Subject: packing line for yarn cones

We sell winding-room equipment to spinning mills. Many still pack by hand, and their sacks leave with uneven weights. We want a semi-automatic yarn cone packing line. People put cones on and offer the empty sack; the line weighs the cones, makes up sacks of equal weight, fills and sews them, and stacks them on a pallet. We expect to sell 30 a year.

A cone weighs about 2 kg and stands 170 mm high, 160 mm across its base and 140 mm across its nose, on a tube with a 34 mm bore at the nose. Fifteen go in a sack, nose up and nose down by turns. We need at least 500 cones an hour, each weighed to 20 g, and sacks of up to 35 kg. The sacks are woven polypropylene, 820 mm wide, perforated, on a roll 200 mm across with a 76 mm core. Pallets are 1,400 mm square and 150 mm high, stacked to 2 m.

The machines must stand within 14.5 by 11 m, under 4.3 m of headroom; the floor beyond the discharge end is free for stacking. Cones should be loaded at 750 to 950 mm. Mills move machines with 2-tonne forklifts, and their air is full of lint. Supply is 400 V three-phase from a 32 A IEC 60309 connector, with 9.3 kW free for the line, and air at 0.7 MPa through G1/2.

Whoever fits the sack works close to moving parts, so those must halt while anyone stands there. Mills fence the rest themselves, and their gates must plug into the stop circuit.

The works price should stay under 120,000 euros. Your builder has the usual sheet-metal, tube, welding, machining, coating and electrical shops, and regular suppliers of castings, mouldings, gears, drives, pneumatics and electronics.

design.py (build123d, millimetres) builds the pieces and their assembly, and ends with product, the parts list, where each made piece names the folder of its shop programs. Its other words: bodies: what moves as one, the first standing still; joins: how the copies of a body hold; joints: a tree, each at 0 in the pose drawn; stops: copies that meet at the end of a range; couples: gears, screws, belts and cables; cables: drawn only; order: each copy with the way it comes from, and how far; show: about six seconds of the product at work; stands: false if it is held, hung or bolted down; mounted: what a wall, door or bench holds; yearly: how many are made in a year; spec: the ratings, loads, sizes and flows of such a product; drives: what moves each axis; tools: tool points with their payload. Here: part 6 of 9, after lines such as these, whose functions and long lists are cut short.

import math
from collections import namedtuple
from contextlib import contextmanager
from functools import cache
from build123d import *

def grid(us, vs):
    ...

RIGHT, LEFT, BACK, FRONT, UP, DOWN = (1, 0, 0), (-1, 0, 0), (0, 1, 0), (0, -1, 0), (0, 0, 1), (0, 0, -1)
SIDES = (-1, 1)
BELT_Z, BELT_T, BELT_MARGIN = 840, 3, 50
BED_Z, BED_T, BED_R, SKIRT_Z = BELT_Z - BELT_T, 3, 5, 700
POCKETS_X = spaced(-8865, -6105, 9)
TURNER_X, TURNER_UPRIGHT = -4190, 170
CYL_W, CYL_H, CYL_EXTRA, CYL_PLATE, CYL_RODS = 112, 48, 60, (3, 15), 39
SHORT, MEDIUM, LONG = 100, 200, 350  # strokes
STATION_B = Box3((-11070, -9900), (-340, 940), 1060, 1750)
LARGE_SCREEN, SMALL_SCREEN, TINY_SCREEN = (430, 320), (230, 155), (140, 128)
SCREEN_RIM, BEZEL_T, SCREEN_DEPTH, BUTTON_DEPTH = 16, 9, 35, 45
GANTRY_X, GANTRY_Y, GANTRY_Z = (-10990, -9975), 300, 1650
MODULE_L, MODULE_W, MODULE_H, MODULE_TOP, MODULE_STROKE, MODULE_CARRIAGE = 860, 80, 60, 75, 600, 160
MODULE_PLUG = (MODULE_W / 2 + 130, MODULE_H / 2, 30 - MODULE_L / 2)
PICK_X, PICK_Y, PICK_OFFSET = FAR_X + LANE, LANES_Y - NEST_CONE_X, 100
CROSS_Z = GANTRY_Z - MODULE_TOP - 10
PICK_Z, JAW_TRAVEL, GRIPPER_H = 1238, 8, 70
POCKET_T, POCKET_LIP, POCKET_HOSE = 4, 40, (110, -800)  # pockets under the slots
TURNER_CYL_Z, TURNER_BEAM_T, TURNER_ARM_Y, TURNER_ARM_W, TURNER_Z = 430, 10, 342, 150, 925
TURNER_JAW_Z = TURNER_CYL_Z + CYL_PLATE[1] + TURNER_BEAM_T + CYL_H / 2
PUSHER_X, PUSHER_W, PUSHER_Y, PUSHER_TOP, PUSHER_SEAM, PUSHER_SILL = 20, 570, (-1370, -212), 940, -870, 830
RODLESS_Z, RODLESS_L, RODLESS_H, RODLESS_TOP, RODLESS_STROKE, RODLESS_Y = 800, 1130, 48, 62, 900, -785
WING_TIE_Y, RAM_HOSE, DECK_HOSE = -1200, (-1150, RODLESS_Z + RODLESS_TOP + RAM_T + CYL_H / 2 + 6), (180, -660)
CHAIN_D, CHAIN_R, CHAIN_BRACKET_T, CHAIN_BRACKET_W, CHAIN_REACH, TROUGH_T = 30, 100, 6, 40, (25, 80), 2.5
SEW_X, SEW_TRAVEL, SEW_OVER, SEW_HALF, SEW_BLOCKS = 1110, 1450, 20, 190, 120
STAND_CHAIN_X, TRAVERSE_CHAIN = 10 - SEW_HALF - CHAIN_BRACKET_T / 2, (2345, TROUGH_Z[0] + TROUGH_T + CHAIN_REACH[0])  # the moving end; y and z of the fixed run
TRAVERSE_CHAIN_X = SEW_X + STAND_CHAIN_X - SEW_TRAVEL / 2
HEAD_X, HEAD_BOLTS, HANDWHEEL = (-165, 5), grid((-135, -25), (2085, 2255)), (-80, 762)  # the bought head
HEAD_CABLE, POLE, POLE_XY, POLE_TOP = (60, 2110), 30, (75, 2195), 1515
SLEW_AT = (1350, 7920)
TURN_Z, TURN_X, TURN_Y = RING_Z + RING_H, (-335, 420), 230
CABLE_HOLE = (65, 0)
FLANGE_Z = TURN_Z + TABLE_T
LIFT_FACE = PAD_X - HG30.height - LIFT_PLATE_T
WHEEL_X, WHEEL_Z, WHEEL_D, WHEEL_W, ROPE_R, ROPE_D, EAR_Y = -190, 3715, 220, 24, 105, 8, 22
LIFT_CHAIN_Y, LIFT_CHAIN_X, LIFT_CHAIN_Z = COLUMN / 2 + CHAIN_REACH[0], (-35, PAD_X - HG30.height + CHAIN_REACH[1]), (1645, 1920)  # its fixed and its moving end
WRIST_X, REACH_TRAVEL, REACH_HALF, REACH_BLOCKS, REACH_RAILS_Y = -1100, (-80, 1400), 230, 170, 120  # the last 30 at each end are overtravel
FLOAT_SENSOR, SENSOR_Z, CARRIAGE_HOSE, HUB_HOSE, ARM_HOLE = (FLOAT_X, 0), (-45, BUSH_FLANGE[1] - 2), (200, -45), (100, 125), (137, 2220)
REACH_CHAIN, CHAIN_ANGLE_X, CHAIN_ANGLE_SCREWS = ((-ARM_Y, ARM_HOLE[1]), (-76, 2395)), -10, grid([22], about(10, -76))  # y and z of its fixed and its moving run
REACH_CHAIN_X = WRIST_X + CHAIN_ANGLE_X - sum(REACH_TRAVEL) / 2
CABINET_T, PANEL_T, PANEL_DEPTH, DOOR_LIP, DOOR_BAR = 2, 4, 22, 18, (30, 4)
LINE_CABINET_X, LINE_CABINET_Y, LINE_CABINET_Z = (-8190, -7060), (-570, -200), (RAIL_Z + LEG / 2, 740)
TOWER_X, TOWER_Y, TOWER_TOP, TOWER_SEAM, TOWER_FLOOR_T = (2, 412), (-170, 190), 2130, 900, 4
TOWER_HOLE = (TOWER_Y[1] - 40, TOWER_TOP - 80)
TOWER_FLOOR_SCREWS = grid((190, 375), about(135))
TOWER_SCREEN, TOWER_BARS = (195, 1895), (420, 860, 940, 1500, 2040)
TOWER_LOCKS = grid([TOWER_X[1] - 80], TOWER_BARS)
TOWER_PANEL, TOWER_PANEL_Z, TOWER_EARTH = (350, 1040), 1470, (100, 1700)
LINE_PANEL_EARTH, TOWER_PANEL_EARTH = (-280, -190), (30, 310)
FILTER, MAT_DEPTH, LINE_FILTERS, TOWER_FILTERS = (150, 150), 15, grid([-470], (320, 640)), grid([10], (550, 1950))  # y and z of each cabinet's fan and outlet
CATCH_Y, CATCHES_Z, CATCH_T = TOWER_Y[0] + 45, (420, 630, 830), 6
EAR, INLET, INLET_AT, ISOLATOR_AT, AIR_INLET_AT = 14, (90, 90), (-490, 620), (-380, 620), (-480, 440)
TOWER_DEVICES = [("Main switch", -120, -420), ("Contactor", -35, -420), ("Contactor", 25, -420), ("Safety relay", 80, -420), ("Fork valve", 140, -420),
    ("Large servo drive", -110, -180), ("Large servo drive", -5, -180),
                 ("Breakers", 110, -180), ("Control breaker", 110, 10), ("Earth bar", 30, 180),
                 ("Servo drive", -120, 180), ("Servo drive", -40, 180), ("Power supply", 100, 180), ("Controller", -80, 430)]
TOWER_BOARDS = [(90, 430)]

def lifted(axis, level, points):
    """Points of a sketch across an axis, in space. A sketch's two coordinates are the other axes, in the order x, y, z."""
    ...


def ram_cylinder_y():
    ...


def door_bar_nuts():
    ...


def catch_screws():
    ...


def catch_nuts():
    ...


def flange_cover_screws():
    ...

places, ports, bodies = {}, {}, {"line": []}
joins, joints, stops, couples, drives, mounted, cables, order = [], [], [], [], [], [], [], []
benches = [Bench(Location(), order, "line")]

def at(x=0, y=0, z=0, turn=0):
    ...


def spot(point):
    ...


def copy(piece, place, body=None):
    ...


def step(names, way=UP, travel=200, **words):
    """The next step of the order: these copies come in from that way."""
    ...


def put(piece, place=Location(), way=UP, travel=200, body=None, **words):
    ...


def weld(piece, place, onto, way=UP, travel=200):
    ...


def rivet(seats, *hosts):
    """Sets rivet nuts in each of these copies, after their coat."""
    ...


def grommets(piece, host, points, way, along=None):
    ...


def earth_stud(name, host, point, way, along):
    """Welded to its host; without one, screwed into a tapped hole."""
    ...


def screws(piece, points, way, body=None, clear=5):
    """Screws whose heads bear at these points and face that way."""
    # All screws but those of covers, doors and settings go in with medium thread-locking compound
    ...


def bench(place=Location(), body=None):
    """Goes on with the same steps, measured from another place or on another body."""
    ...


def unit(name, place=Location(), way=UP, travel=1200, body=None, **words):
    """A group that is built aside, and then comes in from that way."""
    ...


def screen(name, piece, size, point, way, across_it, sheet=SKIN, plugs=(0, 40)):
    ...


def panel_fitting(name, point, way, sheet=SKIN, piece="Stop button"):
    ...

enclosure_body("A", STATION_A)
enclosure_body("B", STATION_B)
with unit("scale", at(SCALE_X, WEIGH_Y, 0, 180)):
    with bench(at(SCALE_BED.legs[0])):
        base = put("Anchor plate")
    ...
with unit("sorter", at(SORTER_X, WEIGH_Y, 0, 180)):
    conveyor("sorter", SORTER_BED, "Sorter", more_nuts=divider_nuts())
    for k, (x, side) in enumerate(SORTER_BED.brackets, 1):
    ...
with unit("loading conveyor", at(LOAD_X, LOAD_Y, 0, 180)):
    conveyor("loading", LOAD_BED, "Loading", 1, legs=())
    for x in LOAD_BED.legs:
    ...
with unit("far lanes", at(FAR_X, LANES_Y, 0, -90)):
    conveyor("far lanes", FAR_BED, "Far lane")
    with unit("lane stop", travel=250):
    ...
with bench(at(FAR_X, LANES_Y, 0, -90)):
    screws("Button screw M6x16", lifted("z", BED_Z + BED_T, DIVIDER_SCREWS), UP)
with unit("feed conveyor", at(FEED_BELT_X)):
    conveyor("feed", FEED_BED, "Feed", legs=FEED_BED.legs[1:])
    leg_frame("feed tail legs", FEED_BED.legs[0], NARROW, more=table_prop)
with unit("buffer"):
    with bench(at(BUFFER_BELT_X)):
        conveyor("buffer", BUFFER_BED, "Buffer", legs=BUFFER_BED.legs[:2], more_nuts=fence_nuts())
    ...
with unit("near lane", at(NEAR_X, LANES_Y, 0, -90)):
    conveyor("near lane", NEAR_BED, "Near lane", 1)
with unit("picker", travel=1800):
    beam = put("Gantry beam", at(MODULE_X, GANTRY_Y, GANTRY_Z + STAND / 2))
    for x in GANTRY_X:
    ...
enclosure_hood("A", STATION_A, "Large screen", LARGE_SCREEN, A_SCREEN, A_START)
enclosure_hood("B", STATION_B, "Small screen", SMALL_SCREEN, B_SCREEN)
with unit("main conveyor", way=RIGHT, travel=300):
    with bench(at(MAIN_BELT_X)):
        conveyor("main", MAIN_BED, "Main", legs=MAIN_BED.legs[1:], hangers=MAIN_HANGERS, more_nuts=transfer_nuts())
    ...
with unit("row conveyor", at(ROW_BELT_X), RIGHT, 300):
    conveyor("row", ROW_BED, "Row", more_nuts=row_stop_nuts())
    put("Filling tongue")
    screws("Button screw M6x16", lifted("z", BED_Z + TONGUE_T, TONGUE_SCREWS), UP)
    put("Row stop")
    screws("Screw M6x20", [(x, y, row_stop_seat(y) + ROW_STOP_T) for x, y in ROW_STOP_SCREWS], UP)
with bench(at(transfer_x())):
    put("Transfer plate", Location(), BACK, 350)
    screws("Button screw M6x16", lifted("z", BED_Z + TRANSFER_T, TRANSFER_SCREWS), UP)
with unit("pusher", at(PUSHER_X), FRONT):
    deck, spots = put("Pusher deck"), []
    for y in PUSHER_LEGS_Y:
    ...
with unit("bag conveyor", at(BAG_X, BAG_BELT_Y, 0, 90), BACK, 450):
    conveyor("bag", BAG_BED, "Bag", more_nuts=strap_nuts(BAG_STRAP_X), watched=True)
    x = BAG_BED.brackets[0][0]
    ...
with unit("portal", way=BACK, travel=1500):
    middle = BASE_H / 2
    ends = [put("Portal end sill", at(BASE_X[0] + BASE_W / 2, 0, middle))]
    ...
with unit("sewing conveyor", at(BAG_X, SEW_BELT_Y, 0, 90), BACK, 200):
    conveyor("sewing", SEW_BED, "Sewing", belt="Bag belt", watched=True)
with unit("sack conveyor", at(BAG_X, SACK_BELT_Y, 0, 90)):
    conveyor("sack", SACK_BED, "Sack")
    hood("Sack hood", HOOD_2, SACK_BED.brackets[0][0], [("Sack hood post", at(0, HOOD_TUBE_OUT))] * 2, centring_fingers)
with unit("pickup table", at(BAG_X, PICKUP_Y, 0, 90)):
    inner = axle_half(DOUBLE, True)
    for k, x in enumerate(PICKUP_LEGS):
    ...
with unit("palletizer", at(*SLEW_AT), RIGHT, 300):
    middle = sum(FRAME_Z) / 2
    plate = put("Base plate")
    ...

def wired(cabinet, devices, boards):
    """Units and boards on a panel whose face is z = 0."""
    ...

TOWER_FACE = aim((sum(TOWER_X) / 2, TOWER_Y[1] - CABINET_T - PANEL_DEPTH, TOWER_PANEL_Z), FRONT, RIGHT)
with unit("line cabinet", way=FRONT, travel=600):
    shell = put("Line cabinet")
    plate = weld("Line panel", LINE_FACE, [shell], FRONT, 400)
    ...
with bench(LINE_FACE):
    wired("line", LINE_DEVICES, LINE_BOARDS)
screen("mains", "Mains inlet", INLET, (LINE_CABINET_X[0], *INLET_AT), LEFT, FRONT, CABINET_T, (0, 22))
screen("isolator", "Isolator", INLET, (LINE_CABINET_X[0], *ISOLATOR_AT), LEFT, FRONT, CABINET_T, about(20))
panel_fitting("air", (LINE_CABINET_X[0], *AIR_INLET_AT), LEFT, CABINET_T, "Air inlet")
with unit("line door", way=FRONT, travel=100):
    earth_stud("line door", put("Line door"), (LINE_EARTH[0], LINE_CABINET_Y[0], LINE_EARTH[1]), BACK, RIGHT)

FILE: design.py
with bench(at(*SLEW_AT), "slew"):
    with unit("tower cabinet", travel=500):
        shell = put("Tower cabinet")
        plate = weld("Tower panel", TOWER_FACE, [shell], FRONT, 400)
        with bench(TOWER_FACE):
            earth_stud("tower panel", plate, (*TOWER_PANEL_EARTH, 0), UP, RIGHT)
        weld("Tower floor", Location(), [shell], DOWN)
        weld("Tower roof", Location(), [shell])
        earth_stud("tower cabinet", shell, (TOWER_X[0] + CABINET_T, TOWER_Y[0] + 110, TOWER_EARTH[1]), RIGHT, UP)
        rivet(door_bar_nuts(), *(weld("Tower door bar", at(z=z), [shell], FRONT) for z in TOWER_BARS))
        grommets("Large grommet", shell, [(TOWER_X[0], *TOWER_HOLE)], LEFT)
        rivet(catch_nuts(), shell)
        for name, piece, vent in zip(("tower fan", "tower outlet"), ("Filter fan", "Outlet filter"), TOWER_FILTERS):
            screen(name, piece, FILTER, (TOWER_X[1], *vent), RIGHT, BACK, CABINET_T, [-40])
        with bench(TOWER_FACE):
            wired("tower", TOWER_DEVICES, TOWER_BOARDS)
        panel_fitting("tower stop", (TOWER_X[1] - 100, TOWER_Y[1], TOWER_SEAM - 100), BACK, CABINET_T)
    screws("Button screw M8x16", lifted("z", FLANGE_Z + TOWER_FLOOR_T, TOWER_FLOOR_SCREWS), UP)
    with unit("tower door", way=FRONT, travel=100):
        earth_stud("tower door", put("Tower door"), (TOWER_EARTH[0], TOWER_Y[0], TOWER_EARTH[1]), BACK, RIGHT)
        screen("tower screen", "Tiny screen", TINY_SCREEN, (TOWER_SCREEN[0], TOWER_Y[0] - CABINET_T, TOWER_SCREEN[1]), FRONT, RIGHT, CABINET_T)
    put("Tower motor cover", Location(), FRONT)
    screws("Button screw M8x20", lifted("y", TOWER_Y[0] - CABINET_T, TOWER_LOCKS), FRONT)
    step([copy("Cover catch", at(z=z)) for z in CATCHES_Z], RIGHT, 30)
    screws("Screw M4x16", lifted("x", TOWER_X[1] + CATCH_T, catch_screws()), RIGHT)
    put("Flange cover", Location(), FRONT)
    screws("Button screw M6x10", lifted("y", 15 - TURN_Y - CABINET_T, flange_cover_screws()), FRONT)

# ---------------------------------------------------------------- Cables, air lines and the rope
# Diameter and finish. HOSES is a cylinder's two 4 mm air lines, a third if it has a rod lock, and its switch leads, in one sleeve.
MAINS, TRUNK, CONTROL, AIR = (14, "black rubber"), (14, "#55585c plastic"), (10, "#8b8f94 plastic"), (12, "#2f6fb5 plastic")
MOTOR, SERVO, SIGNAL, HOSES, PANEL, ROPE = (8, "black rubber"), (10, "#d9731a plastic"), (5, "#55585c plastic"), (10, "#2f6fb5 plastic"), (6, "black plastic"), (ROPE_D, "steel")
EARTH, POWER, BRANCH, CHAIN = (5, "#8fb02a plastic"), (12, "black plastic"), (8, "black plastic"), (CHAIN_D, "black plastic")


def on(body, *corners):
    """A stretch of cable that is clipped to one body. A name stands for the next free terminal of that port."""
    return body, [Vector(ports[c].pop(0)[0] if isinstance(c, str) else spot(c)) for c in corners]


def lead(kind, *stretches):
    """Bends its corners at three diameters or more."""
    (d, finish), through = kind, []
    for body, points in stretches:
        for k, (a, b) in enumerate(zip(points, points[1:])):
            way, bends = (b - a).normalized(), (k > 0, k < len(points) - 2)
            cut = min(3.3 * d, (b - a).length / max(sum(bends), 1))
            for point in (a + way * cut * bends[0], b - way * cut * bends[1]):
                if not through or (point - Vector(through[-1][1])).length > 1:
                    through.append([body, [round(v, 1) for v in point], [round(v, 3) for v in way]])
    cables.append({"d": d, "finish": finish, "through": through})


def wire(kind, *corners):
    lead(kind, on(benches[-1].body, *corners))


# In the line cabinet
wire(MAINS, "isolator", (-8100, -360, 620), (-8100, -360, 480), (-8100, -520, 480), (-8000, -520, 480), (-8000, -520, 700), (-8000, -260, 700), (-8120, -260, 700),
     "line main switch 1 above")
x = LINE_CABINET_X[0] + SCREEN_DEPTH + 50
wire(MAINS, "mains", (x, *INLET_AT), (x, ISOLATOR_AT[0] - 20, ISOLATOR_AT[1]), "isolator")
wire(AIR, "air", (-8100, -480, 440), (-8100, -400, 440), (-8100, -400, 340), (-7760, -400, 340), (-7760, -400, 260), (-7520, -400, 260), (-7520, -260, 260),
     "line air unit 1 below")
wire(POWER, "line main switch 1 below", (-8120, -260, 480), (-8040, -260, 480), (-8040, -360, 480), (-8040, -360, 700), (-8040, -280, 700), "line contactor 1 above")
wire(POWER, "line contactor 1 below", (-8040, -280, 520), (-8160, -280, 520), (-8160, -280, 720), (-7980, -280, 720), "line contactor 2 above")
wire(POWER, "line contactor 2 below", (-7980, -280, 520), (-7980, -380, 520), (-7520, -380, 520), (-7520, -380, 700), (-7520, -300, 700), (-7420, -300, 700),
     "line starter bank 1 above")
wire(POWER, "line contactor 2 below", (-8000, -280, 480), (-7520, -280, 480), (-7520, -360, 480), (-7420, -360, 480), (-7420, -260, 480), "line breakers 1 above")
wire(BRANCH, "line breakers 1 below", (-7420, -260, 300), (-7420, -320, 300), (-7420, -320, 420), (-7860, -320, 420), (-7860, -320, 500), (-7980, -320, 500),
     "line servo drive 3 above")
wire(BRANCH, "line servo drive 3 above", (-8000, -320, 520), (-8060, -320, 520), "line servo drive 2 above")
wire(BRANCH, "line servo drive 2 above", (-8080, -320, 500), (-8180, -320, 500), (-8180, -320, 560), (-8120, -320, 560), "line servo drive 1 above")
wire(POWER, "line main switch 1 below", (-8140, -260, 480), (-8140, -360, 480), (-7900, -360, 480), (-7900, -360, 720), (-7480, -360, 720), (-7480, -260, 720), (-7620, -260, 720),
     "line feed breaker 1 above")
wire(POWER, "line feed breaker 1 above", (-7640, -260, 720), (-7720, -260, 720), (-7720, -340, 720), (-7600, -340, 720), (-7600, -340, 540), (-7600, -260, 540),
     "line control breaker 1 above")
wire(BRANCH, "line control breaker 1 below", (-7600, -260, 300), (-7600, -360, 300), (-7600, -360, 240), (-7860, -360, 240), (-7860, -360, 700), (-7860, -300, 700),
     "line power supply 1 above")
wire(PANEL, "line power supply 1 below", (-7860, -300, 500), (-7900, -300, 500), (-7900, -300, 680), (-7940, -300, 680), "line safety relay 1 above")
wire(PANEL, "line safety relay 1 above", (-7960, -280, 680), (-7960, -320, 680), (-8060, -320, 680), (-8060, -280, 680), "line contactor 1 above")
wire(PANEL, "line safety relay 1 below", (-7920, -280, 520), (-7960, -280, 520), "line contactor 2 below")
wire(PANEL, "line safety relay 1 below", (-7940, -300, 400), (-7640, -300, 400), (-7640, -300, 440), (-7300, -300, 440), (-7300, -260, 440), "line terminal strip 1 above")
wire(PANEL, "line safety relay 1 above", (-7920, -280, 680), (-7920, -240, 680), (-7740, -240, 680), (-7740, -280, 680), "line controller 1 above")
wire(PANEL, "line power supply 1 below", (-7880, -300, 460), (-7880, -240, 460), (-7620, -240, 460), (-7620, -300, 460), (-7320, -300, 460), (-7320, -260, 460),
     "line terminal strip 1 above")
wire(PANEL, "line controller 1 below", (-7740, -280, 500), (-7740, -360, 500), (-7740, -360, 440), (-7740, -320, 440), (-7280, -320, 440), (-7280, -260, 440),
     "line terminal strip 1 above")
wire(PANEL, "line controller 1 below", (-7760, -280, 520), (-7760, -320, 520), (-7960, -320, 520), "line servo drive 3 above")
wire(PANEL, "line controller 1 above", (-7760, -280, 680), (-7480, -280, 680), (-7480, -240, 680), (-7320, -240, 680), (-7320, -280, 680), (-7440, -280, 680),
     "line starter bank 1 above")
wire(PANEL, "line terminal strip 1 above", (-7340, -260, 480), (-7340, -300, 480), (-7300, -300, 480), (-7300, -240, 480), (-7140, -240, 480), "line board 1 coils")
wire(PANEL, "line terminal strip 1 below", (-7300, -260, 320), (-7300, -300, 320), (-7260, -300, 320), (-7260, -240, 320), (-7180, -240, 320), "line board 2 sensors")
wire(PANEL, "line power supply 1 below", (-7840, -300, 500), (-7840, -360, 500), (-7840, -360, 660), (-7720, -360, 660), (-7720, -260, 660), (-7760, -260, 660), (-7760, -260, 700),
     (-7720, -260, 700), "line controller 1 above")
wire(PANEL, "line power supply 1 below", (-7860, -280, 520), (-7860, -240, 520), (-7240, -240, 520), (-7240, -240, 600), "line board 1 supply")
wire(PANEL, "line power supply 1 below", (-7880, -280, 500), (-7800, -280, 500), (-7800, -280, 540), (-7800, -240, 540), (-7260, -240, 540), (-7260, -300, 540), (-7260, -300, 380),
     (-7260, -240, 380), "line board 2 supply")
wire(PANEL, "line power supply 1 below", (-7840, -280, 420), (-7940, -280, 420), (-7940, -280, 320), (-7940, -500, 320), "line fan")
wire(PANEL, "line controller 1 above", (-7780, -280, 680), (-7780, -320, 680), (-7780, -320, 720), (-7860, -320, 720), (-7860, -240, 720), (-7180, -240, 720),
     "line board 1 inputs")
wire(PANEL, "line controller 1 above", (-7700, -260, 700), (-7660, -260, 700), (-7660, -260, 660), (-7660, -300, 660), (-7440, -300, 660), (-7440, -340, 660), (-7140, -340, 660),
     (-7140, -340, 720), (-7140, -240, 720), "line board 1 outputs")
wire(PANEL, "line controller 1 above", (-7800, -280, 680), (-7800, -340, 680), (-7620, -340, 680), (-7620, -340, 540), (-7180, -340, 540), (-7180, -340, 460), (-7180, -240, 460),
     "line board 2 inputs")
wire(PANEL, "line controller 1 below", (-7720, -280, 500), (-7640, -280, 500), (-7640, -340, 500), (-7640, -340, 460), (-7300, -340, 460), (-7300, -240, 460), (-7140, -240, 460),
     "line board 2 outputs")
wire(PANEL, "line controller 1 below", (-7780, -280, 500), (-7780, -360, 500), (-7700, -360, 500), (-7700, -300, 500), (-7700, -300, 460), (-7740, -300, 460), (-7740, -260, 460),
     "line valve island 1 above")
wire(PANEL, "line board 2 coils", (-7140, -240, 300), (-7280, -240, 300), (-7280, -320, 300), (-7280, -320, 540), (-7520, -320, 540), (-7520, -320, 500), (-7520, -260, 500),
     "line air unit 1 above")
wire(AIR, "line air unit 1 below", (-7540, -260, 240), (-7540, -360, 240), (-7540, -360, 360), (-7740, -360, 360), (-7740, -360, 280), (-7740, -260, 280),
     "line valve island 1 below")

# Trunks, from field box to field box
wire(TRUNK, "line starter bank 1 below", (-7420, -300, 520), (-7420, -420, 520), (-7420, -420, 720), (-7420, -280, 720), (-7420, -280, 820), (-6760, -280, 820), (-6760, -280, 660),
     (-6760, 200, 660), (-5920, 200, 660), "feed box 1")
wire(CONTROL, "line terminal strip 1 below", (-7320, -260, 260), (-7320, -360, 260), (-7220, -360, 260), (-7220, -300, 260), (-7220, -300, 820), (-6840, -300, 820),
     (-6840, -300, 640), (-6840, 200, 640), (-5920, 200, 640), "feed box 1")
wire(AIR, "line air unit 1 above", (-7540, -260, 520), (-7240, -260, 520), (-7240, -260, 800), (-7240, -180, 800), (-6040, -180, 800), (-6040, -180, 620), (-6040, -80, 620),
     (-5920, -80, 620), "feed box 1")
wire(TRUNK, "feed box 1", (-5920, 180, 600), (-5820, 180, 600), (-5820, 180, 760), (-2440, 180, 760), (-2440, 180, 860), (-2120, 180, 860), (-2120, 180, 760), (-380, 180, 760),
     (-380, 740, 760), (-380, 740, 660), (-240, 740, 660), (-240, 860, 660), "bag box 1")
wire(CONTROL, "feed box 1", (-5880, 120, 660), (-5780, 120, 660), (-5780, 180, 660), (-5780, 180, 740), (-2220, 180, 740), (-2220, 260, 740), (-2120, 260, 740), (-2120, 180, 740),
     (-380, 180, 740), (-380, 700, 740), (-380, 700, 580), (-320, 700, 580), (-320, 860, 580), (-320, 860, 640), "bag box 1")
wire(AIR, "feed box 1", (-5880, 200, 640), (-5880, 200, 760), (-2220, 200, 760), (-2220, 280, 760), (-2120, 280, 760), (-2120, 200, 760), (-520, 200, 760), (-520, 200, 620),
     (-520, 100, 620), (-220, 100, 620), (-220, 860, 620), "bag box 1")
wire(TRUNK, "bag box 1", (-240, 860, 600), (-240, 980, 600), (-380, 980, 600), (-380, 980, 760), (-380, 2020, 760), (-680, 2020, 760), (-680, 2440, 760), (-360, 2440, 760),
     (-360, 3000, 760), (-360, 3000, 660), (-240, 3000, 660), (-240, 3120, 660), "sewing box 1")
wire(CONTROL, "bag box 1", (-260, 820, 660), (-260, 820, 720), (-260, 1180, 720), (-260, 1180, 540), (-260, 1480, 540), (-580, 1480, 540), (-580, 1900, 540), (-580, 1900, 480),
     (-520, 1900, 480), (-520, 2000, 480), (-580, 2000, 480), (-580, 2000, 540), (-580, 3120, 540), (-320, 3120, 540), (-320, 3120, 640), "sewing box 1")
wire(AIR, "bag box 1", (-240, 820, 640), (-240, 1020, 640), (-380, 1020, 640), (-380, 1020, 740), (-380, 2020, 740), (-680, 2020, 740), (-680, 2440, 740), (-380, 2440, 740),
     (-380, 3260, 740), (-380, 3260, 620), (-300, 3260, 620), (-300, 3120, 620), "sewing box 1")
wire(TRUNK, "sewing box 1", (-260, 3120, 600), (-260, 3240, 600), (-360, 3240, 600), (-360, 3240, 860), (-360, 7160, 860), (-360, 7160, 660), (-260, 7160, 660), (-260, 7040, 660),
     "sack box 1")
wire(CONTROL, "sewing box 1", (-320, 3080, 660), (-320, 3180, 660), (-320, 3180, 580), (-320, 3260, 580), (-400, 3260, 580), (-400, 3260, 740), (-400, 7180, 740),
     (-400, 7180, 640), (-320, 7180, 640), (-320, 7040, 640), "sack box 1")
wire(AIR, "sewing box 1", (-240, 3080, 640), (-240, 3280, 640), (-380, 3280, 640), (-380, 3280, 740), (-380, 7160, 740), (-380, 7160, 620), (-300, 7160, 620), (-300, 7040, 620),
     "sack box 1")
wire(TRUNK, "line starter bank 1 below", (-7440, -300, 500), (-7440, -400, 500), (-7440, -400, 700), (-7440, -300, 700), (-7440, -300, 800), (-7820, -300, 800), (-7820, -180, 800),
     (-9880, -180, 800), (-9880, -180, 660), (-9880, 960, 660), (-10140, 960, 660), (-10140, 1600, 660), (-9760, 1600, 660), (-9760, 1720, 660), "near lane box 2")
wire(CONTROL, "line terminal strip 1 below", (-7280, -260, 300), (-7080, -260, 300), (-7080, -260, 680), (-7220, -260, 680), (-7220, -260, 780), (-7220, -180, 780),
     (-9840, -180, 780), (-9840, -180, 660), (-9840, 1080, 660), (-9900, 1080, 660), (-9900, 1080, 740), (-9900, 1840, 740), (-9900, 1840, 640), (-9760, 1840, 640),
     (-9760, 1720, 640), "near lane box 2")
wire(AIR, "line air unit 1 above", (-7500, -260, 500), (-7500, -360, 500), (-7500, -360, 720), (-7500, -280, 720), (-7860, -280, 720), (-7860, -280, 800), (-7860, -200, 800),
     (-9860, -200, 800), (-9860, -200, 660), (-9860, 960, 660), (-9860, 960, 820), (-9780, 960, 820), (-9780, 1580, 820), (-9860, 1580, 820), (-9860, 1580, 620),
     (-9780, 1580, 620), (-9780, 1720, 620), "near lane box 2")
wire(TRUNK, "near lane box 2", (-9580, 1720, 600), (-9580, 1720, 760), (-9580, 3280, 760), (-9580, 3280, 660), "near lane box 1")
wire(CONTROL, "near lane box 2", (-9840, 1680, 660), (-9840, 1680, 700), (-9840, 3320, 700), (-9840, 3320, 640), (-9840, 3280, 640), "near lane box 1")
wire(AIR, "near lane box 2", (-9720, 1680, 640), (-9720, 1680, 720), (-9840, 1680, 720), (-9840, 3360, 720), (-9840, 3360, 620), (-9840, 3280, 620), "near lane box 1")

# Earth: from the inlet to the bar, and on from stud to stud. Each motor also has the earth core of its own cable; the gripper carries no mains
wire(EARTH, "mains", (-8120, -520, 620), (-8120, -520, 440), (-7900, -520, 440), (-7900, -260, 440), "line earth bar 1 above")
wire(EARTH, "line earth bar 1 below", (-7900, -260, 340), (-7860, -260, 340), (-7860, -300, 340), (-7920, -300, 340), (-7920, -300, 300), "line panel earth")
wire(EARTH, "line panel earth", (-7900, -260, 300), (-7900, -480, 300), (-7780, -480, 300), "line cabinet earth")
wire(EARTH, "line cabinet earth", (-7760, -480, 320), "line door earth")
wire(EARTH, "line earth bar 1 above", (-7920, -260, 420), (-7920, -420, 420), (-7920, -420, 720), (-7920, -280, 720), (-7920, -280, 760), (-7920, -320, 760), (-7980, -320, 760),
     (-7980, -180, 760), (-9760, -180, 760), (-9760, -180, 660), (-9760, -120, 660), (-9760, -120, 700), (-10160, -120, 700), "buffer earth")
wire(EARTH, "buffer earth", (-10160, -120, 720), (-10160, 120, 720), (-10160, 120, 680), (-10160, 900, 680), (-10680, 900, 680), (-10680, 900, 140), "station B earth")
wire(EARTH, "station B earth", (-10660, 900, 140), (-10660, 900, 100), (-10820, 900, 100), (-10820, 900, 820), (-10760, 900, 820), (-10760, 3660, 820), (-10800, 3660, 820),
     (-10800, 3660, 700), (-10800, 4120, 700), "far lanes earth")
wire(EARTH, "far lanes earth", (-10760, 4120, 720), (-10760, 4160, 720), (-10760, 4160, 660), (-9920, 4160, 660), (-9920, 4120, 660), (-9840, 4120, 660), (-9840, 4120, 700),
     "near lane earth")
wire(EARTH, "near lane earth", (-9840, 4120, 720), (-9600, 4120, 720), (-9600, 4120, 640), (-9600, 4200, 640), (-9600, 4200, 700), (-9600, 4460, 700), "sorter earth")
wire(EARTH, "sorter earth", (-9600, 4440, 720), (-10140, 4440, 720), (-10140, 4440, 140), (-10140, 5300, 140), (-9780, 5300, 140), "station A earth")
wire(EARTH, "station A earth", (-9760, 5300, 140), (-9060, 5300, 140), (-9060, 4840, 140), (-9060, 4840, 700), (-5900, 4840, 700), (-5900, 4780, 700), (-5980, 4780, 700),
     "loading earth")
wire(EARTH, "loading earth", (-5980, 4780, 720), (-5900, 4780, 720), (-5900, 4840, 720), (-9240, 4840, 720), (-9240, 4840, 660), (-9240, 4460, 660), (-9240, 4460, 700),
     "scale earth")
wire(EARTH, "line earth bar 1 above", (-7880, -260, 440), (-7880, -520, 440), (-7340, -520, 440), (-7340, -520, 720), (-7340, -280, 720), (-7340, -280, 760), (-7340, -200, 760),
     (-6380, -200, 760), (-6380, -200, 660), (-6380, -120, 660), (-6380, -120, 700), (-6180, -120, 700), "feed earth")
wire(EARTH, "feed earth", (-6180, -100, 720), (-6100, -100, 720), (-6100, -140, 720), (-6100, -140, 820), (-6100, 60, 820), (-4440, 60, 820), (-4440, 140, 820), (-4440, 140, 700),
     (-4280, 140, 700), (-4280, -120, 700), "main earth")
wire(EARTH, "main earth", (-4280, -120, 720), (-4280, 100, 720), (-3960, 100, 720), (-3960, 140, 720), (-3560, 140, 720), (-3560, 140, 800), (-1040, 140, 800), (-1040, -80, 800),
     (-520, -80, 800), (-520, -120, 800), (-520, -120, 720), (-380, -120, 720), "row earth")
wire(EARTH, "row earth", (-380, -120, 720), (-320, -120, 720), (-320, -120, 660), (-320, 200, 660), (-320, 200, 700), (480, 200, 700), "bag earth")
wire(EARTH, "bag earth", (480, 200, 720), (480, 360, 720), (480, 360, 820), (440, 360, 820), (440, 1560, 820), (480, 1560, 820), (480, 1560, 700), (480, 1720, 700), "bridge earth")
wire(EARTH, "bridge earth", (460, 1720, 720), (460, 1560, 720), (-320, 1560, 720), (-320, 1560, 680), (-320, 2000, 680), (-600, 2000, 680), (-600, 2000, 280), (-600, 2380, 280),
     (-600, 2380, 80), (-220, 2380, 80), (-220, 2500, 80), (-220, 2500, 20), "portal earth")
wire(EARTH, "portal earth", (-200, 2500, 20), (320, 2500, 20), (320, 2500, 700), (320, 2460, 700), (480, 2460, 700), "sewing earth")
wire(EARTH, "sewing earth", (480, 2460, 720), (480, 2520, 720), (480, 2520, 820), (440, 2520, 820), (440, 3820, 820), (480, 3820, 820), (480, 3820, 700), (480, 3980, 700),
     "sack earth")
wire(EARTH, "sack earth", (480, 3980, 720), (480, 4160, 720), (480, 4160, 820), (440, 4160, 820), (440, 7320, 820), (480, 7320, 820), (480, 7320, 860), (480, 7440, 860),
     (480, 7440, 20), (480, 7900, 20), (980, 7900, 20), (980, 7900, 160), "palletizer earth")

# Weigh station
wire(SIGNAL, "line controller 1 below", (-7700, -260, 540), (-7700, -380, 540), (-7700, -380, 700), (-7840, -380, 700), (-7840, -300, 700), (-7840, -300, 780), (-7840, -340, 780),
     (-8040, -340, 780), (-8040, -220, 780), (-9840, -220, 780), (-9840, -220, 620), (-9840, 980, 620), (-9900, 980, 620), (-9900, 980, 760), (-9900, 4160, 760),
     (-9900, 4160, 660), (-9460, 4160, 660), (-9460, 4380, 660), "load cell")
wire(MOTOR, "near lane box 1", (-9860, 3280, 600), (-9860, 3280, 680), (-9860, 3560, 680), (-9920, 3560, 680), (-9920, 4260, 680), (-9920, 4260, 740), (-8540, 4260, 740),
     (-8540, 4200, 740), (-6400, 4200, 740), (-6400, 4200, 540), (-6340, 4200, 540), (-6340, 4200, 340), (-6340, 4380, 340), (-6240, 4380, 340), "loading motor")
wire(MOTOR, "near lane box 1", (-9860, 3240, 660), (-9860, 3240, 820), (-9640, 3240, 820), (-9640, 4040, 820), (-9580, 4040, 820), (-9580, 4040, 680), (-9580, 4200, 680),
     (-9500, 4200, 680), "scale head")
wire(MOTOR, "near lane box 1", (-9800, 3240, 640), (-9800, 3580, 640), (-9800, 3580, 720), (-9800, 3640, 720), (-9800, 3640, 660), (-10200, 3640, 660), (-10200, 4140, 660),
     (-10800, 4140, 660), (-10800, 4200, 660), "sorter head")
wire(SIGNAL, "near lane box 1", (-9820, 3240, 620), (-9820, 3360, 620), (-9820, 3360, 700), (-9820, 3680, 700), (-9820, 3680, 620), (-9080, 3680, 620), (-9080, 4120, 620),
     (-9080, 4120, 860), "loading eye 1")
wire(SIGNAL, "near lane box 1", (-9840, 3240, 600), (-9840, 3400, 600), (-9840, 3400, 660), (-9780, 3400, 660), (-9780, 3700, 660), (-9780, 3700, 620), (-9120, 3700, 620),
     (-9120, 3700, 1540), (-9120, 4100, 1540), "screen A")
wire(SIGNAL, "near lane box 1", (-9820, 3200, 660), (-9820, 3200, 720), (-9820, 3700, 720), (-9860, 3700, 720), (-9860, 3700, 600), (-9060, 3700, 600), (-9060, 3800, 600),
     (-9060, 3800, 1300), (-9060, 5280, 1300), (-9240, 5280, 1300), "stop A")
wire(SIGNAL, "screen A", (-9100, 4140, 1540), (-9100, 4140, 1500), (-9100, 4440, 1500), "start")
wire(HOSES, "near lane box 1", (-9780, 3200, 640), (-9780, 3640, 640), (-10200, 3640, 640), (-10200, 4540, 640), (-10200, 4540, 860), (-9800, 4540, 860), (-9800, 4940, 860),
     (-9720, 4940, 860), "sorter pusher 1")
wire(HOSES, "near lane box 1", (-9780, 3200, 620), (-9780, 3640, 620), (-10200, 3640, 620), (-10200, 4940, 620), (-10200, 4940, 860), (-10360, 4940, 860), "sorter pusher 2")
wire(HOSES, "near lane box 1", (-9840, 3200, 600), (-9840, 3140, 600), (-9980, 3140, 600), (-9980, 3640, 600), (-10200, 3640, 600), (-10200, 5020, 600), (-10200, 5020, 860),
     (-10200, 4960, 860), (-10680, 4960, 860), "sorter pusher 3")
wire(SIGNAL, "near lane box 1", (-9860, 3360, 660), (-9860, 3560, 660), (-9860, 3560, 740), (-9640, 3560, 740), (-9640, 4160, 740), (-9640, 4160, 680), (-9640, 4520, 680),
     (-9600, 4520, 680), (-9600, 4520, 860), (-9600, 4480, 860), "sorter eye 1 before")
wire(SIGNAL, "near lane box 1", (-9860, 3360, 640), (-9860, 3400, 640), (-10180, 3400, 640), (-10180, 3400, 680), (-10180, 4520, 680), (-10180, 4520, 860), (-10180, 4480, 860),
     "sorter eye 2 before")
wire(SIGNAL, "near lane box 1", (-9860, 3360, 620), (-9860, 3360, 560), (-10180, 3360, 560), (-10180, 4520, 560), (-10180, 4520, 680), (-10560, 4520, 680), (-10560, 4520, 860),
     (-10560, 4480, 860), "sorter eye 3 before")

# Lanes and picker. Loops hang from the front wall to the x carriage, and from there to the y carriage
wire(MOTOR, "near lane box 2", (-9820, 1680, 620), (-9820, 1600, 620), (-9820, 1600, 340), (-9820, 1320, 340), "near lane motor")
wire(MOTOR, "near lane box 2", (-9780, 1680, 600), (-9780, 1580, 600), (-9900, 1580, 600), (-9900, 960, 600), (-10200, 960, 600), (-10200, 960, 760), (-10200, 900, 760),
     (-10200, 900, 700), (-10200, 520, 700), "far lanes head")
wire(SIGNAL, "near lane box 2", (-9860, 1640, 660), (-9860, 1720, 660), (-9860, 1720, 580), (-9860, 1580, 580), (-9900, 1580, 580), (-9900, 960, 580), (-10880, 960, 580),
     (-10880, 960, 860), (-10820, 960, 860), (-10820, 800, 860), (-10860, 800, 860), (-10860, 580, 860), "far lanes eye 1")
wire(SIGNAL, "near lane box 2", (-9840, 1640, 640), (-9840, 1600, 640), (-10140, 1600, 640), (-10140, 960, 640), (-9880, 960, 640), (-9880, 580, 640), (-10140, 580, 640),
     (-10140, 580, 860), "far lanes eye 2")
wire(SIGNAL, "near lane box 2", (-9840, 1640, 620), (-9840, 1600, 620), (-10140, 1600, 620), (-10140, 960, 620), (-9880, 960, 620), (-9880, 800, 620), (-9960, 800, 620),
     (-9960, 920, 620), (-9960, 920, 1560), (-9960, 600, 1560), "screen B")
wire(SIGNAL, "near lane box 2", (-9840, 1640, 600), (-9840, 1600, 600), (-10140, 1600, 600), (-10140, 980, 600), (-10080, 980, 600), (-10080, 980, 980), (-10180, 980, 980),
     (-10180, 920, 980), (-10180, 920, 1300), (-10180, 880, 1300), (-10100, 880, 1300), "stop B")
wire(SERVO, "line servo drive 1 below", (-8120, -320, 260), (-8120, -540, 260), (-8120, -540, 720), (-8120, -280, 720), (-8020, -280, 720), (-8020, -280, 800), (-8020, -220, 800),
     (-9880, -220, 800), (-9880, -220, 740), (-9880, -380, 740), (-10140, -380, 740), (-10140, -320, 740), (-10140, -320, 1620), (-10880, -320, 1620), (-10880, 100, 1620),
     "picker x")
WALL_Y, LOOP_Z, CROSS_MOTOR = STATION_B.y[0] + 20, 1120, (PICK_X + 20, GANTRY_Y + MODULE_PLUG[2], CROSS_Z - MODULE_H)
CROSS_HOSE_Z, LIFT_HOSE_Z = CROSS_MOTOR[2] - 25, PICK_Z + 140


def wall_clip(x):
    return (x, WALL_Y, LOOP_Z + 120), (x, WALL_Y, LOOP_Z), (x, WALL_Y + 50, LOOP_Z)


def cross_run(x):
    return on("picker x", (x, CROSS_MOTOR[1], CROSS_HOSE_Z - 80), (x, CROSS_MOTOR[1], CROSS_HOSE_Z), (x, PICK_Y + 60, CROSS_HOSE_Z))


lead(SERVO, on("line", "line servo drive 2 below", (-8060, -320, 260), (-8060, -540, 260), (-8060, -540, 720), (-8000, -540, 720), (-8000, -280, 720), (-8000, -280, 780),
     (-8000, -200, 780), (-9800, -200, 780), (-9800, -200, 680), (-9800, -140, 680), (-10160, -140, 680), (-10160, -320, 680), (-10160, -320, 1340), (-10340, -320, 1340),
     *wall_clip(CROSS_MOTOR[0])), on("picker x", (*CROSS_MOTOR[:2], CROSS_MOTOR[2] - 80), CROSS_MOTOR))
x = PICK_X + 60
lead(HOSES, on("line", "near lane box 2", (-9840, 1800, 660), (-9840, 1860, 660), (-9920, 1860, 660), (-9920, 1860, 740), (-9920, 1060, 740), (-9920, 1060, 640),
     (-9840, 1060, 640), (-9840, -160, 640), (-9940, -160, 640), (-9940, -260, 640), (-9940, -260, 1260), (-10300, -260, 1260), (-10300, -320, 1260), *wall_clip(x)), cross_run(x),
     on("picker y", (x, PICK_Y + 60, LIFT_HOSE_Z), (x, PICK_Y, LIFT_HOSE_Z), (PICK_X + CYL_H / 2, PICK_Y, LIFT_HOSE_Z)))
x = PICK_X + 100
lead(HOSES, on("line", "near lane box 2", (-9840, 1800, 640), (-9840, 1800, 560), (-10140, 1800, 560), (-10140, 1800, 680), (-10140, 960, 680), (-9880, 960, 680),
     (-9880, -100, 680), (-10180, -100, 680), (-10180, -320, 680), (-10180, -320, 1260), (-10260, -320, 1260), *wall_clip(x)), cross_run(x),
     on("picker y", (x, PICK_Y + 60, LIFT_HOSE_Z), (x, PICK_Y, LIFT_HOSE_Z), (x, PICK_Y, PICK_Z - 40)),
     on("picker lift", (PICK_X + 60, PICK_Y, PICK_Z - 70), (PICK_X + 34, PICK_Y, PICK_Z - 70)))

# Buffer table: each pocket's hoses come up through the deck
wire(MOTOR, "line starter bank 1 below", (-7400, -300, 520), (-7400, -520, 520), (-7960, -520, 520), (-7960, -520, 720), (-7960, -280, 720), (-7960, -280, 820), (-8560, -280, 820),
     (-8560, -280, 680), (-8560, 180, 680), (-9540, 180, 680), (-9540, 180, 340), "buffer motor")
wire(SIGNAL, "line board 1 sensors", (-7180, -240, 500), (-8080, -240, 500), (-8080, -320, 500), (-8080, -320, 680), (-8080, -260, 680), (-7960, -260, 680), (-7960, -260, 820),
     (-9060, -260, 820), (-9060, -260, 860), "buffer eye 1")
wire(SIGNAL, "line controller 1 below", (-7800, -280, 540), (-7800, -340, 540), (-7900, -340, 540), (-7900, -340, 720), (-7900, -260, 720), (-7900, -260, 760), (-7900, -180, 760),
     (-7900, -180, 680), (-8480, -180, 680), (-8480, 200, 680), (-8480, 200, 920), (-8480, 140, 920), (-8900, 140, 920), (-8900, 140, 860), "buffer eye 2 before")
for k in range(2, len(POCKETS_X)):
    wire(SIGNAL, f"buffer eye {k} behind", f"buffer eye {k + 1} before")
wire(SIGNAL, "near lane box 2", (-9860, 1800, 620), (-9860, 1740, 620), (-9860, 1740, 560), (-9900, 1740, 560), (-9900, 920, 560), (-9860, 920, 560), (-9860, 840, 560),
     (-9900, 840, 560), (-9900, 840, 820), (-9900, 420, 820), (-9900, 420, 860), "near lane eye 1")


def pocket_hose(k):
    x, y, z = POCKETS_X[k], POCKET_HOSE[1], BELT_Z + CYL_H / 2
    return (x + POCKET_HOSE[0], y, BED_Z - 37), (x + POCKET_HOSE[0], y, z + 8), (x + CYL_W / 2, y, z + 8)


wire(HOSES, "line valve island 1 above", (-7760, -260, 500), (-8020, -260, 500), (-8020, -360, 500), (-8020, -360, 660), (-8020, -300, 660), (-8020, -300, 820), (-8760, -300, 820),
     (-8760, -740, 820), (-8760, -740, 760), (-8760, -800, 760), *pocket_hose(0))
wire(HOSES, "line valve island 1 above", (-7720, -260, 520), (-7820, -260, 520), (-7820, -320, 520), (-7820, -320, 680), (-7820, -260, 680), (-7920, -260, 680), (-7920, -260, 820),
     (-7920, -740, 820), (-8420, -740, 820), (-8420, -740, 760), (-8420, -800, 760), *pocket_hose(1))
wire(HOSES, "line valve island 1 above", (-7780, -260, 460), (-7780, -320, 460), (-7600, -320, 460), (-7600, -320, 680), (-7460, -320, 680), (-7460, -260, 680), (-7320, -260, 680),
     (-7320, -260, 800), (-7320, -600, 800), (-7320, -600, 740), (-8060, -600, 740), (-8060, -800, 740), *pocket_hose(2))
wire(HOSES, "line valve island 1 above", (-7700, -260, 520), (-7700, -360, 520), (-7700, -360, 700), (-7840, -360, 700), (-7840, -260, 700), (-7840, -260, 760), (-7720, -260, 760), (-7720, -800, 760),
     *pocket_hose(3))
wire(HOSES, "line valve island 1 below", (-7760, -260, 260), (-7760, -420, 260), (-7380, -420, 260), (-7380, -420, 720), (-7380, -260, 720), (-7380, -260, 780), (-7380, -800, 780),
     *pocket_hose(4))
wire(HOSES, "line valve island 1 below", (-7720, -260, 320), (-7720, -340, 320), (-7720, -340, 520), (-7720, -280, 520), (-7240, -280, 520), (-7240, -280, 760), (-7040, -280, 760),
     (-7040, -800, 760), *pocket_hose(5))
wire(HOSES, "line valve island 1 below", (-7780, -260, 260), (-7780, -540, 260), (-7360, -540, 260), (-7360, -540, 720), (-7360, -280, 720), (-7360, -280, 780), (-7360, -880, 780),
     (-6680, -880, 780), (-6680, -800, 780), *pocket_hose(6))
wire(HOSES, "line valve island 1 below", (-7700, -260, 280), (-7700, -540, 280), (-7400, -540, 280), (-7400, -540, 700), (-7400, -300, 700), (-7400, -300, 760), (-7400, -180, 760),
     (-6340, -180, 760), (-6340, -800, 760), *pocket_hose(7))
wire(HOSES, "line valve island 1 below", (-7800, -260, 260), (-7800, -540, 260), (-7800, -540, 720), (-7940, -540, 720), (-7940, -260, 720), (-7940, -260, 820), (-7940, -180, 820),
     (-6060, -180, 820), (-6060, -800, 820), (-6060, -800, 760), (-6000, -800, 760), *pocket_hose(8))

# Main run and turner
wire(MOTOR, "feed box 1", (-5880, -140, 620), (-5880, -140, 700), (-5140, -140, 700), (-5140, -140, 340), (-5140, 60, 340), (-5000, 60, 340), "feed motor")
wire(MOTOR, "feed box 1", (-5880, -80, 600), (-5760, -80, 600), (-5760, -80, 660), (-5760, 180, 660), (-4640, 180, 660), (-4640, 180, 720), (-2220, 180, 720), (-2220, 260, 720),
     (-2120, 260, 720), (-2120, 180, 720), (-740, 180, 720), (-740, 180, 340), "main motor")
wire(SIGNAL, "feed box 1", (-5840, -120, 660), (-5840, -120, 720), (-5920, -120, 720), (-5920, -120, 680), (-5920, 200, 680), (-5920, 200, 780), (-4100, 200, 780),
     (-4100, 200, 860), "main eye 1")
wire(HOSES, "feed box 1", (-5840, 200, 640), (-5840, 200, 740), (-4300, 200, 740), (-4300, 200, 100), (-4300, 0, 100), (-4200, 0, 100), (-4200, 0, 240), "turner lift")


def turner_clip(y):
    return (TURNER_X - 390, y, 680), (TURNER_X - 290, y, 680), (TURNER_X - 290, y, 620)


def jaw_hose(s):
    return on("turner lift", (TURNER_X - 110, s * 100, TURNER_JAW_Z), (TURNER_X - CYL_W / 2, s * 100, TURNER_JAW_Z))


def pad_hose(k, s):
    y = s * (TURNER_ARM_Y - 12)
    return on(f"turner jaw {k}", (TURNER_X - 90, y, 540), (TURNER_X, y, 540), (TURNER_X, y, TURNER_Z - 40))

lead(HOSES, on("line", "feed box 1", (-5840, 140, 620), (-5740, 140, 620), (-5740, -180, 620), (-5740, -180, 740), (-4580, -180, 740), (-4580, -180, 680),
     *turner_clip(-100)), jaw_hose(-1))
lead(HOSES, on("line", "feed box 1", (-5840, -120, 600), (-5760, -120, 600), (-5760, -120, 680), (-5760, 180, 680), (-4680, 180, 680), (-4680, 100, 680), *turner_clip(100)),
     jaw_hose(1))
lead(HOSES, on("line", "feed box 1", (-6000, -80, 660), (-6060, -80, 660), (-6060, -140, 660), (-6060, -140, 820), (-6060, 40, 820), (-4600, 40, 820), (-4600, -140, 820),
     (-4600, -140, 680), *turner_clip(-140)), pad_hose(1, -1))
lead(HOSES, on("line", "feed box 1", (-6000, 140, 640), (-6000, 140, 820), (-6000, 80, 820), (-4600, 80, 820), (-4600, 140, 820), (-4600, 140, 680), *turner_clip(140)),
     pad_hose(2, 1))
wire(SIGNAL, "feed box 1", (-6000, -100, 620), (-6000, -100, 580), (-6000, 160, 580), (-6000, 160, 680), (-6100, 160, 680), (-6100, 200, 680), (-6100, 200, 860), "feed eye 1")
wire(SIGNAL, "feed box 1", (-6000, -120, 600), (-6000, -120, 560), (-6000, 180, 560), (-6000, 180, 700), (-5860, 180, 700), (-5860, 220, 700), (-2220, 220, 700), (-2220, 220, 640),
     (-2220, 140, 640), (-2180, 140, 640), "main stop box")

# Pusher and bagger
wire(MOTOR, "bag box 1", (-240, 820, 620), (-240, 180, 620), (-240, 180, 680), (400, 180, 680), (400, 180, 340), "row motor")
wire(MOTOR, "bag box 1", (-240, 820, 600), (-240, 820, 340), (-240, 1340, 340), (300, 1340, 340), "bag motor")
wire(MOTOR, "bag box 1", (-320, 780, 660), (-320, 780, 800), (-260, 780, 800), (-260, 1580, 800), (-320, 1580, 800), (-320, 1580, 720), (-320, 1980, 720), "bridge head")
wire(SIGNAL, "bag box 1", (-220, 780, 640), (-220, 100, 640), (-340, 100, 640), (-340, -180, 640), (-300, -180, 640), (-300, -180, 860), "row eye 1")
wire(SIGNAL, "bag box 1", (-260, 780, 620), (-260, 340, 620), (-260, 340, 560), (-220, 340, 560), (-220, -180, 560), (20, -180, 560), (20, -240, 560), (20, -240, 780),
     (20, -1320, 780), (20, -1320, 440), "pusher screen")
wire(SIGNAL, "bag box 1", (-280, 780, 600), (-280, 780, 540), (-220, 780, 540), (-220, -180, 540), (0, -180, 540), (0, -240, 540), (0, -240, 780), (0, -1300, 780), (0, -1300, 700),
     (-200, -1300, 700), "pusher stop")
wire(HOSES, "bag box 1", (-220, 940, 660), (-220, 1000, 660), (-220, 1000, 600), (-220, -200, 600), (-220, -200, 800), (280, -200, 800), (280, -200, 880), (280, -320, 880),
     (280, -320, 820), (280, -220, 820), "pusher")
wire(HOSES, "bag box 1", (-320, 940, 640), (-320, 880, 640), (-320, 880, 580), (-220, 880, 580), (-220, 200, 580), (-280, 200, 580), (-280, 200, 680), (700, 200, 680),
     (700, 200, 860), (700, 280, 860), "spreader 1")
wire(HOSES, "bag box 1", (-300, 940, 620), (-300, 1000, 620), (-360, 1000, 620), (-360, 1000, 860), (-360, 400, 860), (-540, 400, 860), (-540, 280, 860), "spreader 2")
x, (y, z) = PUSHER_X + DECK_HOSE[0], RAM_HOSE
lead(HOSES, on("line", "bag box 1", (-300, 940, 600), (-300, 940, 540), (-300, 760, 540), (-300, 760, 600), (-240, 760, 600), (-240, -180, 600), (-240, -180, 860),
     (-240, -620, 860), (-240, -620, 640), (200, -620, 640), (200, -700, 640), (x, -700, RODLESS_Z - 60), (x, -700, RODLESS_Z + 30), (x, -790, RODLESS_Z + 30)),
     on("pusher", (PUSHER_X + 120, y - 80, z), (PUSHER_X + 120, y, z), (PUSHER_X, y, z), (PUSHER_X, ram_cylinder_y() - LONG - CYL_EXTRA, z)))
wire(SIGNAL, "bag box 1", (-320, 900, 660), (-320, 900, 720), (-320, 1200, 720), (-320, 1200, 680), (-360, 1200, 680), (-360, 1600, 680), (-360, 1600, 860), "bag eye 1")
wire(SIGNAL, "bag box 1", (-280, 900, 640), (-280, 900, 720), (-280, 440, 720), (-280, 440, 160), (-280, 400, 160), "bag scanner")
wire(SIGNAL, "bag box 1", (-220, 900, 620), (-220, 900, 740), (-220, 260, 740), (480, 260, 740), (480, 260, 840), (480, 220, 840), (480, 220, 1180), (440, 220, 1180), "bag stop")
wire(SIGNAL, "bag box 1", (-320, 900, 600), (-320, 900, 560), (-360, 900, 560), (-360, 720, 560), (-360, 720, 820), (-360, 200, 820), (-360, 200, 1180), (360, 200, 1180),
     "bag start")

# Portal: the sewing stand's three leads lie in a chain, in the trough behind the rear track
wire(MOTOR, "sewing box 1", (-320, 3080, 620), (240, 3080, 620), (240, 3080, 340), (240, 3580, 340), "sewing motor")
wire(MOTOR, "sewing box 1", (-320, 3080, 600), (-320, 3080, 520), (-320, 2700, 520), (-320, 2700, 740), (-260, 2700, 740), (-260, 2320, 740), (-260, 2320, 800), (-620, 2320, 800),
     (-620, 2020, 800), (-540, 2020, 800), (-540, 1960, 800), (-540, 1960, 860), (-420, 1960, 860), (-420, 2040, 860), "roll motor")
wire(SIGNAL, "sewing box 1", (-300, 3040, 660), (-300, 3040, 700), (-300, 2980, 700), (-300, 2980, 620), (-300, 3020, 620), (760, 3020, 620), (760, 2500, 620), (760, 2500, 1200),
     (1380, 2500, 1200), (1380, 2500, 1100), (1380, 2400, 1100), (1460, 2400, 1100), "portal stop")
wire(HOSES, "sewing box 1", (-320, 3040, 640), (-320, 2980, 640), (-320, 2980, 560), (-540, 2980, 560), (-540, 2380, 560), (-940, 2380, 560), (-940, 2380, 1440),
     (-740, 2380, 1440), "mouth clamp")
wire(HOSES, "sewing box 1", (-320, 3040, 620), (560, 3040, 620), (560, 3040, 760), (560, 2440, 760), (740, 2440, 760), (740, 2440, 1420), (740, 2380, 1420), (800, 2380, 1420),
     "second mouth clamp")


def trough(dy, dz, x=None):
    """Down at x, along the trough and into the chain; dy and dz set the leads side by side."""
    y, z = TRAVERSE_CHAIN[0] + dy, TRAVERSE_CHAIN[1] + dz
    return *([(x, y, 120), (x, y, z)] if x else [(TRAVERSE_CHAIN_X + 10, y, z)]), (TRAVERSE_CHAIN_X - 20, y, z)


def stand_entry(dy, dz, x=STAND_CHAIN_X + 10):
    y, z = TRAVERSE_CHAIN[0] + dy, TRAVERSE_CHAIN[1] + 2 * CHAIN_R - dz
    return (SEW_X + STAND_CHAIN_X - 20, y, z), (SEW_X + x, y, z)


lead(CHAIN, on("line", *trough(0, 0)), on("sewing traverse", *stand_entry(0, 0)))
y, z = TRAVERSE_CHAIN[0], ports["traverse pinion"][0][0][2]
lead(SERVO, on("line", "line servo drive 3 below", (-7980, -320, 260), (-7980, -540, 260), (-7980, -540, 700), (-7980, -280, 700), (-7280, -280, 700), (-7280, -280, 780),
     (-6860, -280, 780), (-6860, -280, 660), (-6860, 220, 660), (-5880, 220, 660), (-5880, 220, 760), (-2440, 220, 760), (-2440, 220, 820), (-1860, 220, 820), (-1860, 220, 760),
     (-400, 220, 760), (-400, 1400, 760), (-540, 1400, 760), (-540, 2000, 760), (-700, 2000, 760), (-700, 2460, 760), (-700, 2460, 80), (600, 2460, 80), (600, 2520, 80),
     (600, 2520, 20), (1380, 2520, 20), (1380, 2520, 120), *trough(-6, 0, 1380)), on("sewing traverse", *stand_entry(-6, 0, 0), (SEW_X, y - 6, z), "traverse pinion"))
x, hole = SEW_X + HEAD_CABLE[0], HEAD_CABLE[1]
lead(MOTOR, on("line", "sewing box 1", (-300, 3040, 600), (-300, 2700, 600), (-300, 2700, 220), (460, 2700, 220), (460, 2700, 60), (460, 2480, 60), (1360, 2480, 60),
     (1360, 2480, 120), *trough(5, -4, 1360)), on("sewing traverse", *stand_entry(5, -4, HEAD_CABLE[0]), (x, y + 5, 500), (x, hole, 500), (x, hole, HANDWHEEL[1]),
     (SEW_X + HEAD_X[1], hole, HANDWHEEL[1])))
x, _, z = ports["stand earth"][0][0]
lead(EARTH, on("line", "sewing box 1", (-320, 3200, 660), (-320, 3200, 740), (460, 3200, 740), (460, 2380, 740), (840, 2380, 740), (840, 2380, 80), (1340, 2380, 80),
     (1340, 2380, 120), *trough(4, 7, 1340)), on("sewing traverse", *stand_entry(4, 7, x - SEW_X), (x, y - 60, TRAVERSE_CHAIN[1] + 2 * CHAIN_R - 7), (x, y - 60, z), "stand earth"))
wire(SIGNAL, "sewing box 1", (-280, 3200, 640), (-280, 3200, 720), (-280, 2400, 720), (-680, 2400, 720), (-680, 2400, 80), (-680, 2120, 80), "traverse first limit")
wire(SIGNAL, "sewing box 1", (-320, 3200, 620), (-320, 3240, 620), (-320, 3240, 720), (460, 3240, 720), (460, 2400, 720), (860, 2400, 720), (860, 2400, 80), (1400, 2400, 80),
     (1400, 2120, 80), "traverse second limit")
wire(SIGNAL, "sewing box 1", (-300, 3200, 600), (-300, 3200, 560), (-400, 3200, 560), (-400, 3000, 560), (-400, 3000, 780), (-360, 3000, 780), (-360, 2500, 780), (-360, 2500, 860),
     "sewing eye 1")
wire(SIGNAL, "sewing box 1", (-280, 3160, 660), (-280, 3160, 160), (-280, 2660, 160), "sewing scanner")
wire(SIGNAL, "sewing box 1", (-300, 3160, 640), (-300, 3100, 640), (-300, 3100, 780), (-300, 3740, 780), (-300, 3740, 740), (460, 3740, 740), (460, 4600, 740), (460, 4600, 640),
     "sack stop box")

# Sack belt and pickup table
wire(MOTOR, "sack box 1", (-260, 7040, 600), (-260, 7040, 720), (-260, 7360, 720), (-320, 7360, 720), "sack head")
wire(SIGNAL, "sack box 1", (-220, 7000, 660), (-220, 7000, 740), (-220, 7460, 740), "pickup roller 1")
wire(SIGNAL, "sack box 1", (-220, 7000, 640), (-220, 7040, 640), (-220, 7040, 720), (-220, 7660, 720), "pickup roller 3")
wire(SIGNAL, "sack box 1", (-220, 7000, 620), (-220, 7460, 620), (-220, 7460, 700), (-220, 7860, 700), "pickup roller 5")
wire(SIGNAL, "sack box 1", (-320, 7000, 600), (-320, 7000, 540), (-260, 7000, 540), (-260, 8060, 540), (-220, 8060, 540), "pickup roller 7")
wire(SIGNAL, "sack box 1", (-200, 6960, 660), (-200, 6960, 720), (-200, 8260, 720), (-160, 8260, 720), (-160, 8260, 760), (-220, 8260, 760), "pickup roller 9")
wire(SIGNAL, "sack box 1", (-320, 6960, 640), (-320, 6920, 640), (-320, 6920, 680), (-320, 7180, 680), (-360, 7180, 680), (-360, 7260, 680), (-360, 7260, 860), "sack eye 1")
wire(SIGNAL, "sack box 1", (-180, 6960, 620), (-180, 6960, 740), (440, 6960, 740), (440, 8260, 740), (440, 8260, 840), "pickup eye")


def under_ring(y):
    return (0, y, 40), (0, y, 100)


def over_ring(y):
    return (CABLE_HOLE[0], y, TURN_Z - 10), (CABLE_HOLE[0], y, FLANGE_Z + 50)


def lift_chain(dy, dz, end):
    """Through the lift chain's fixed (0) or moving (1) end; dy and dz set the leads side by side."""
    x, y, z = LIFT_CHAIN_X[end] + SIDES[end] * dz, LIFT_CHAIN_Y + dy, LIFT_CHAIN_Z[end]
    return [(x, y, z - 20), (x, y, z + 10)] if end else [(x, y, z + 10), (x, y, 1255)]


def arm_root(dy, dz):
    """Out of the cabinet and down beside the column."""
    low, z = lift_chain(dy, dz, 0)[1], TOWER_HOLE[1] + dz
    return (TOWER_X[0] + 58, low[1], z), (*low[:2], z), low


def arm_entry(dy, dz, x):
    """Up behind the lift carriage and through it, as far as x."""
    start, y, z = lift_chain(dy, dz, 1)[0], ARM_HOLE[0] + dy, ARM_HOLE[1] + dz
    return start, (*start[:2], start[2] + 100), (start[0], y, z), (x, y, z)


def reach_chain(dy, dz, end):
    (y, z), x = REACH_CHAIN[end], WRIST_X + CHAIN_ANGLE_X
    return lifted("y", y + dy, grid((x - 20, x + 15), [z - dz]) if end else grid((REACH_CHAIN_X + 10, REACH_CHAIN_X - 20), [z + dz]))


def arm_run(dy, dz):
    """Across the arm's root and along the trough."""
    x, end = LIFT_FACE - 100 - dy, reach_chain(dy, dz, 0)[1]
    return on("lift", *arm_entry(dy, dz, x), (x, *end[1:]), end)
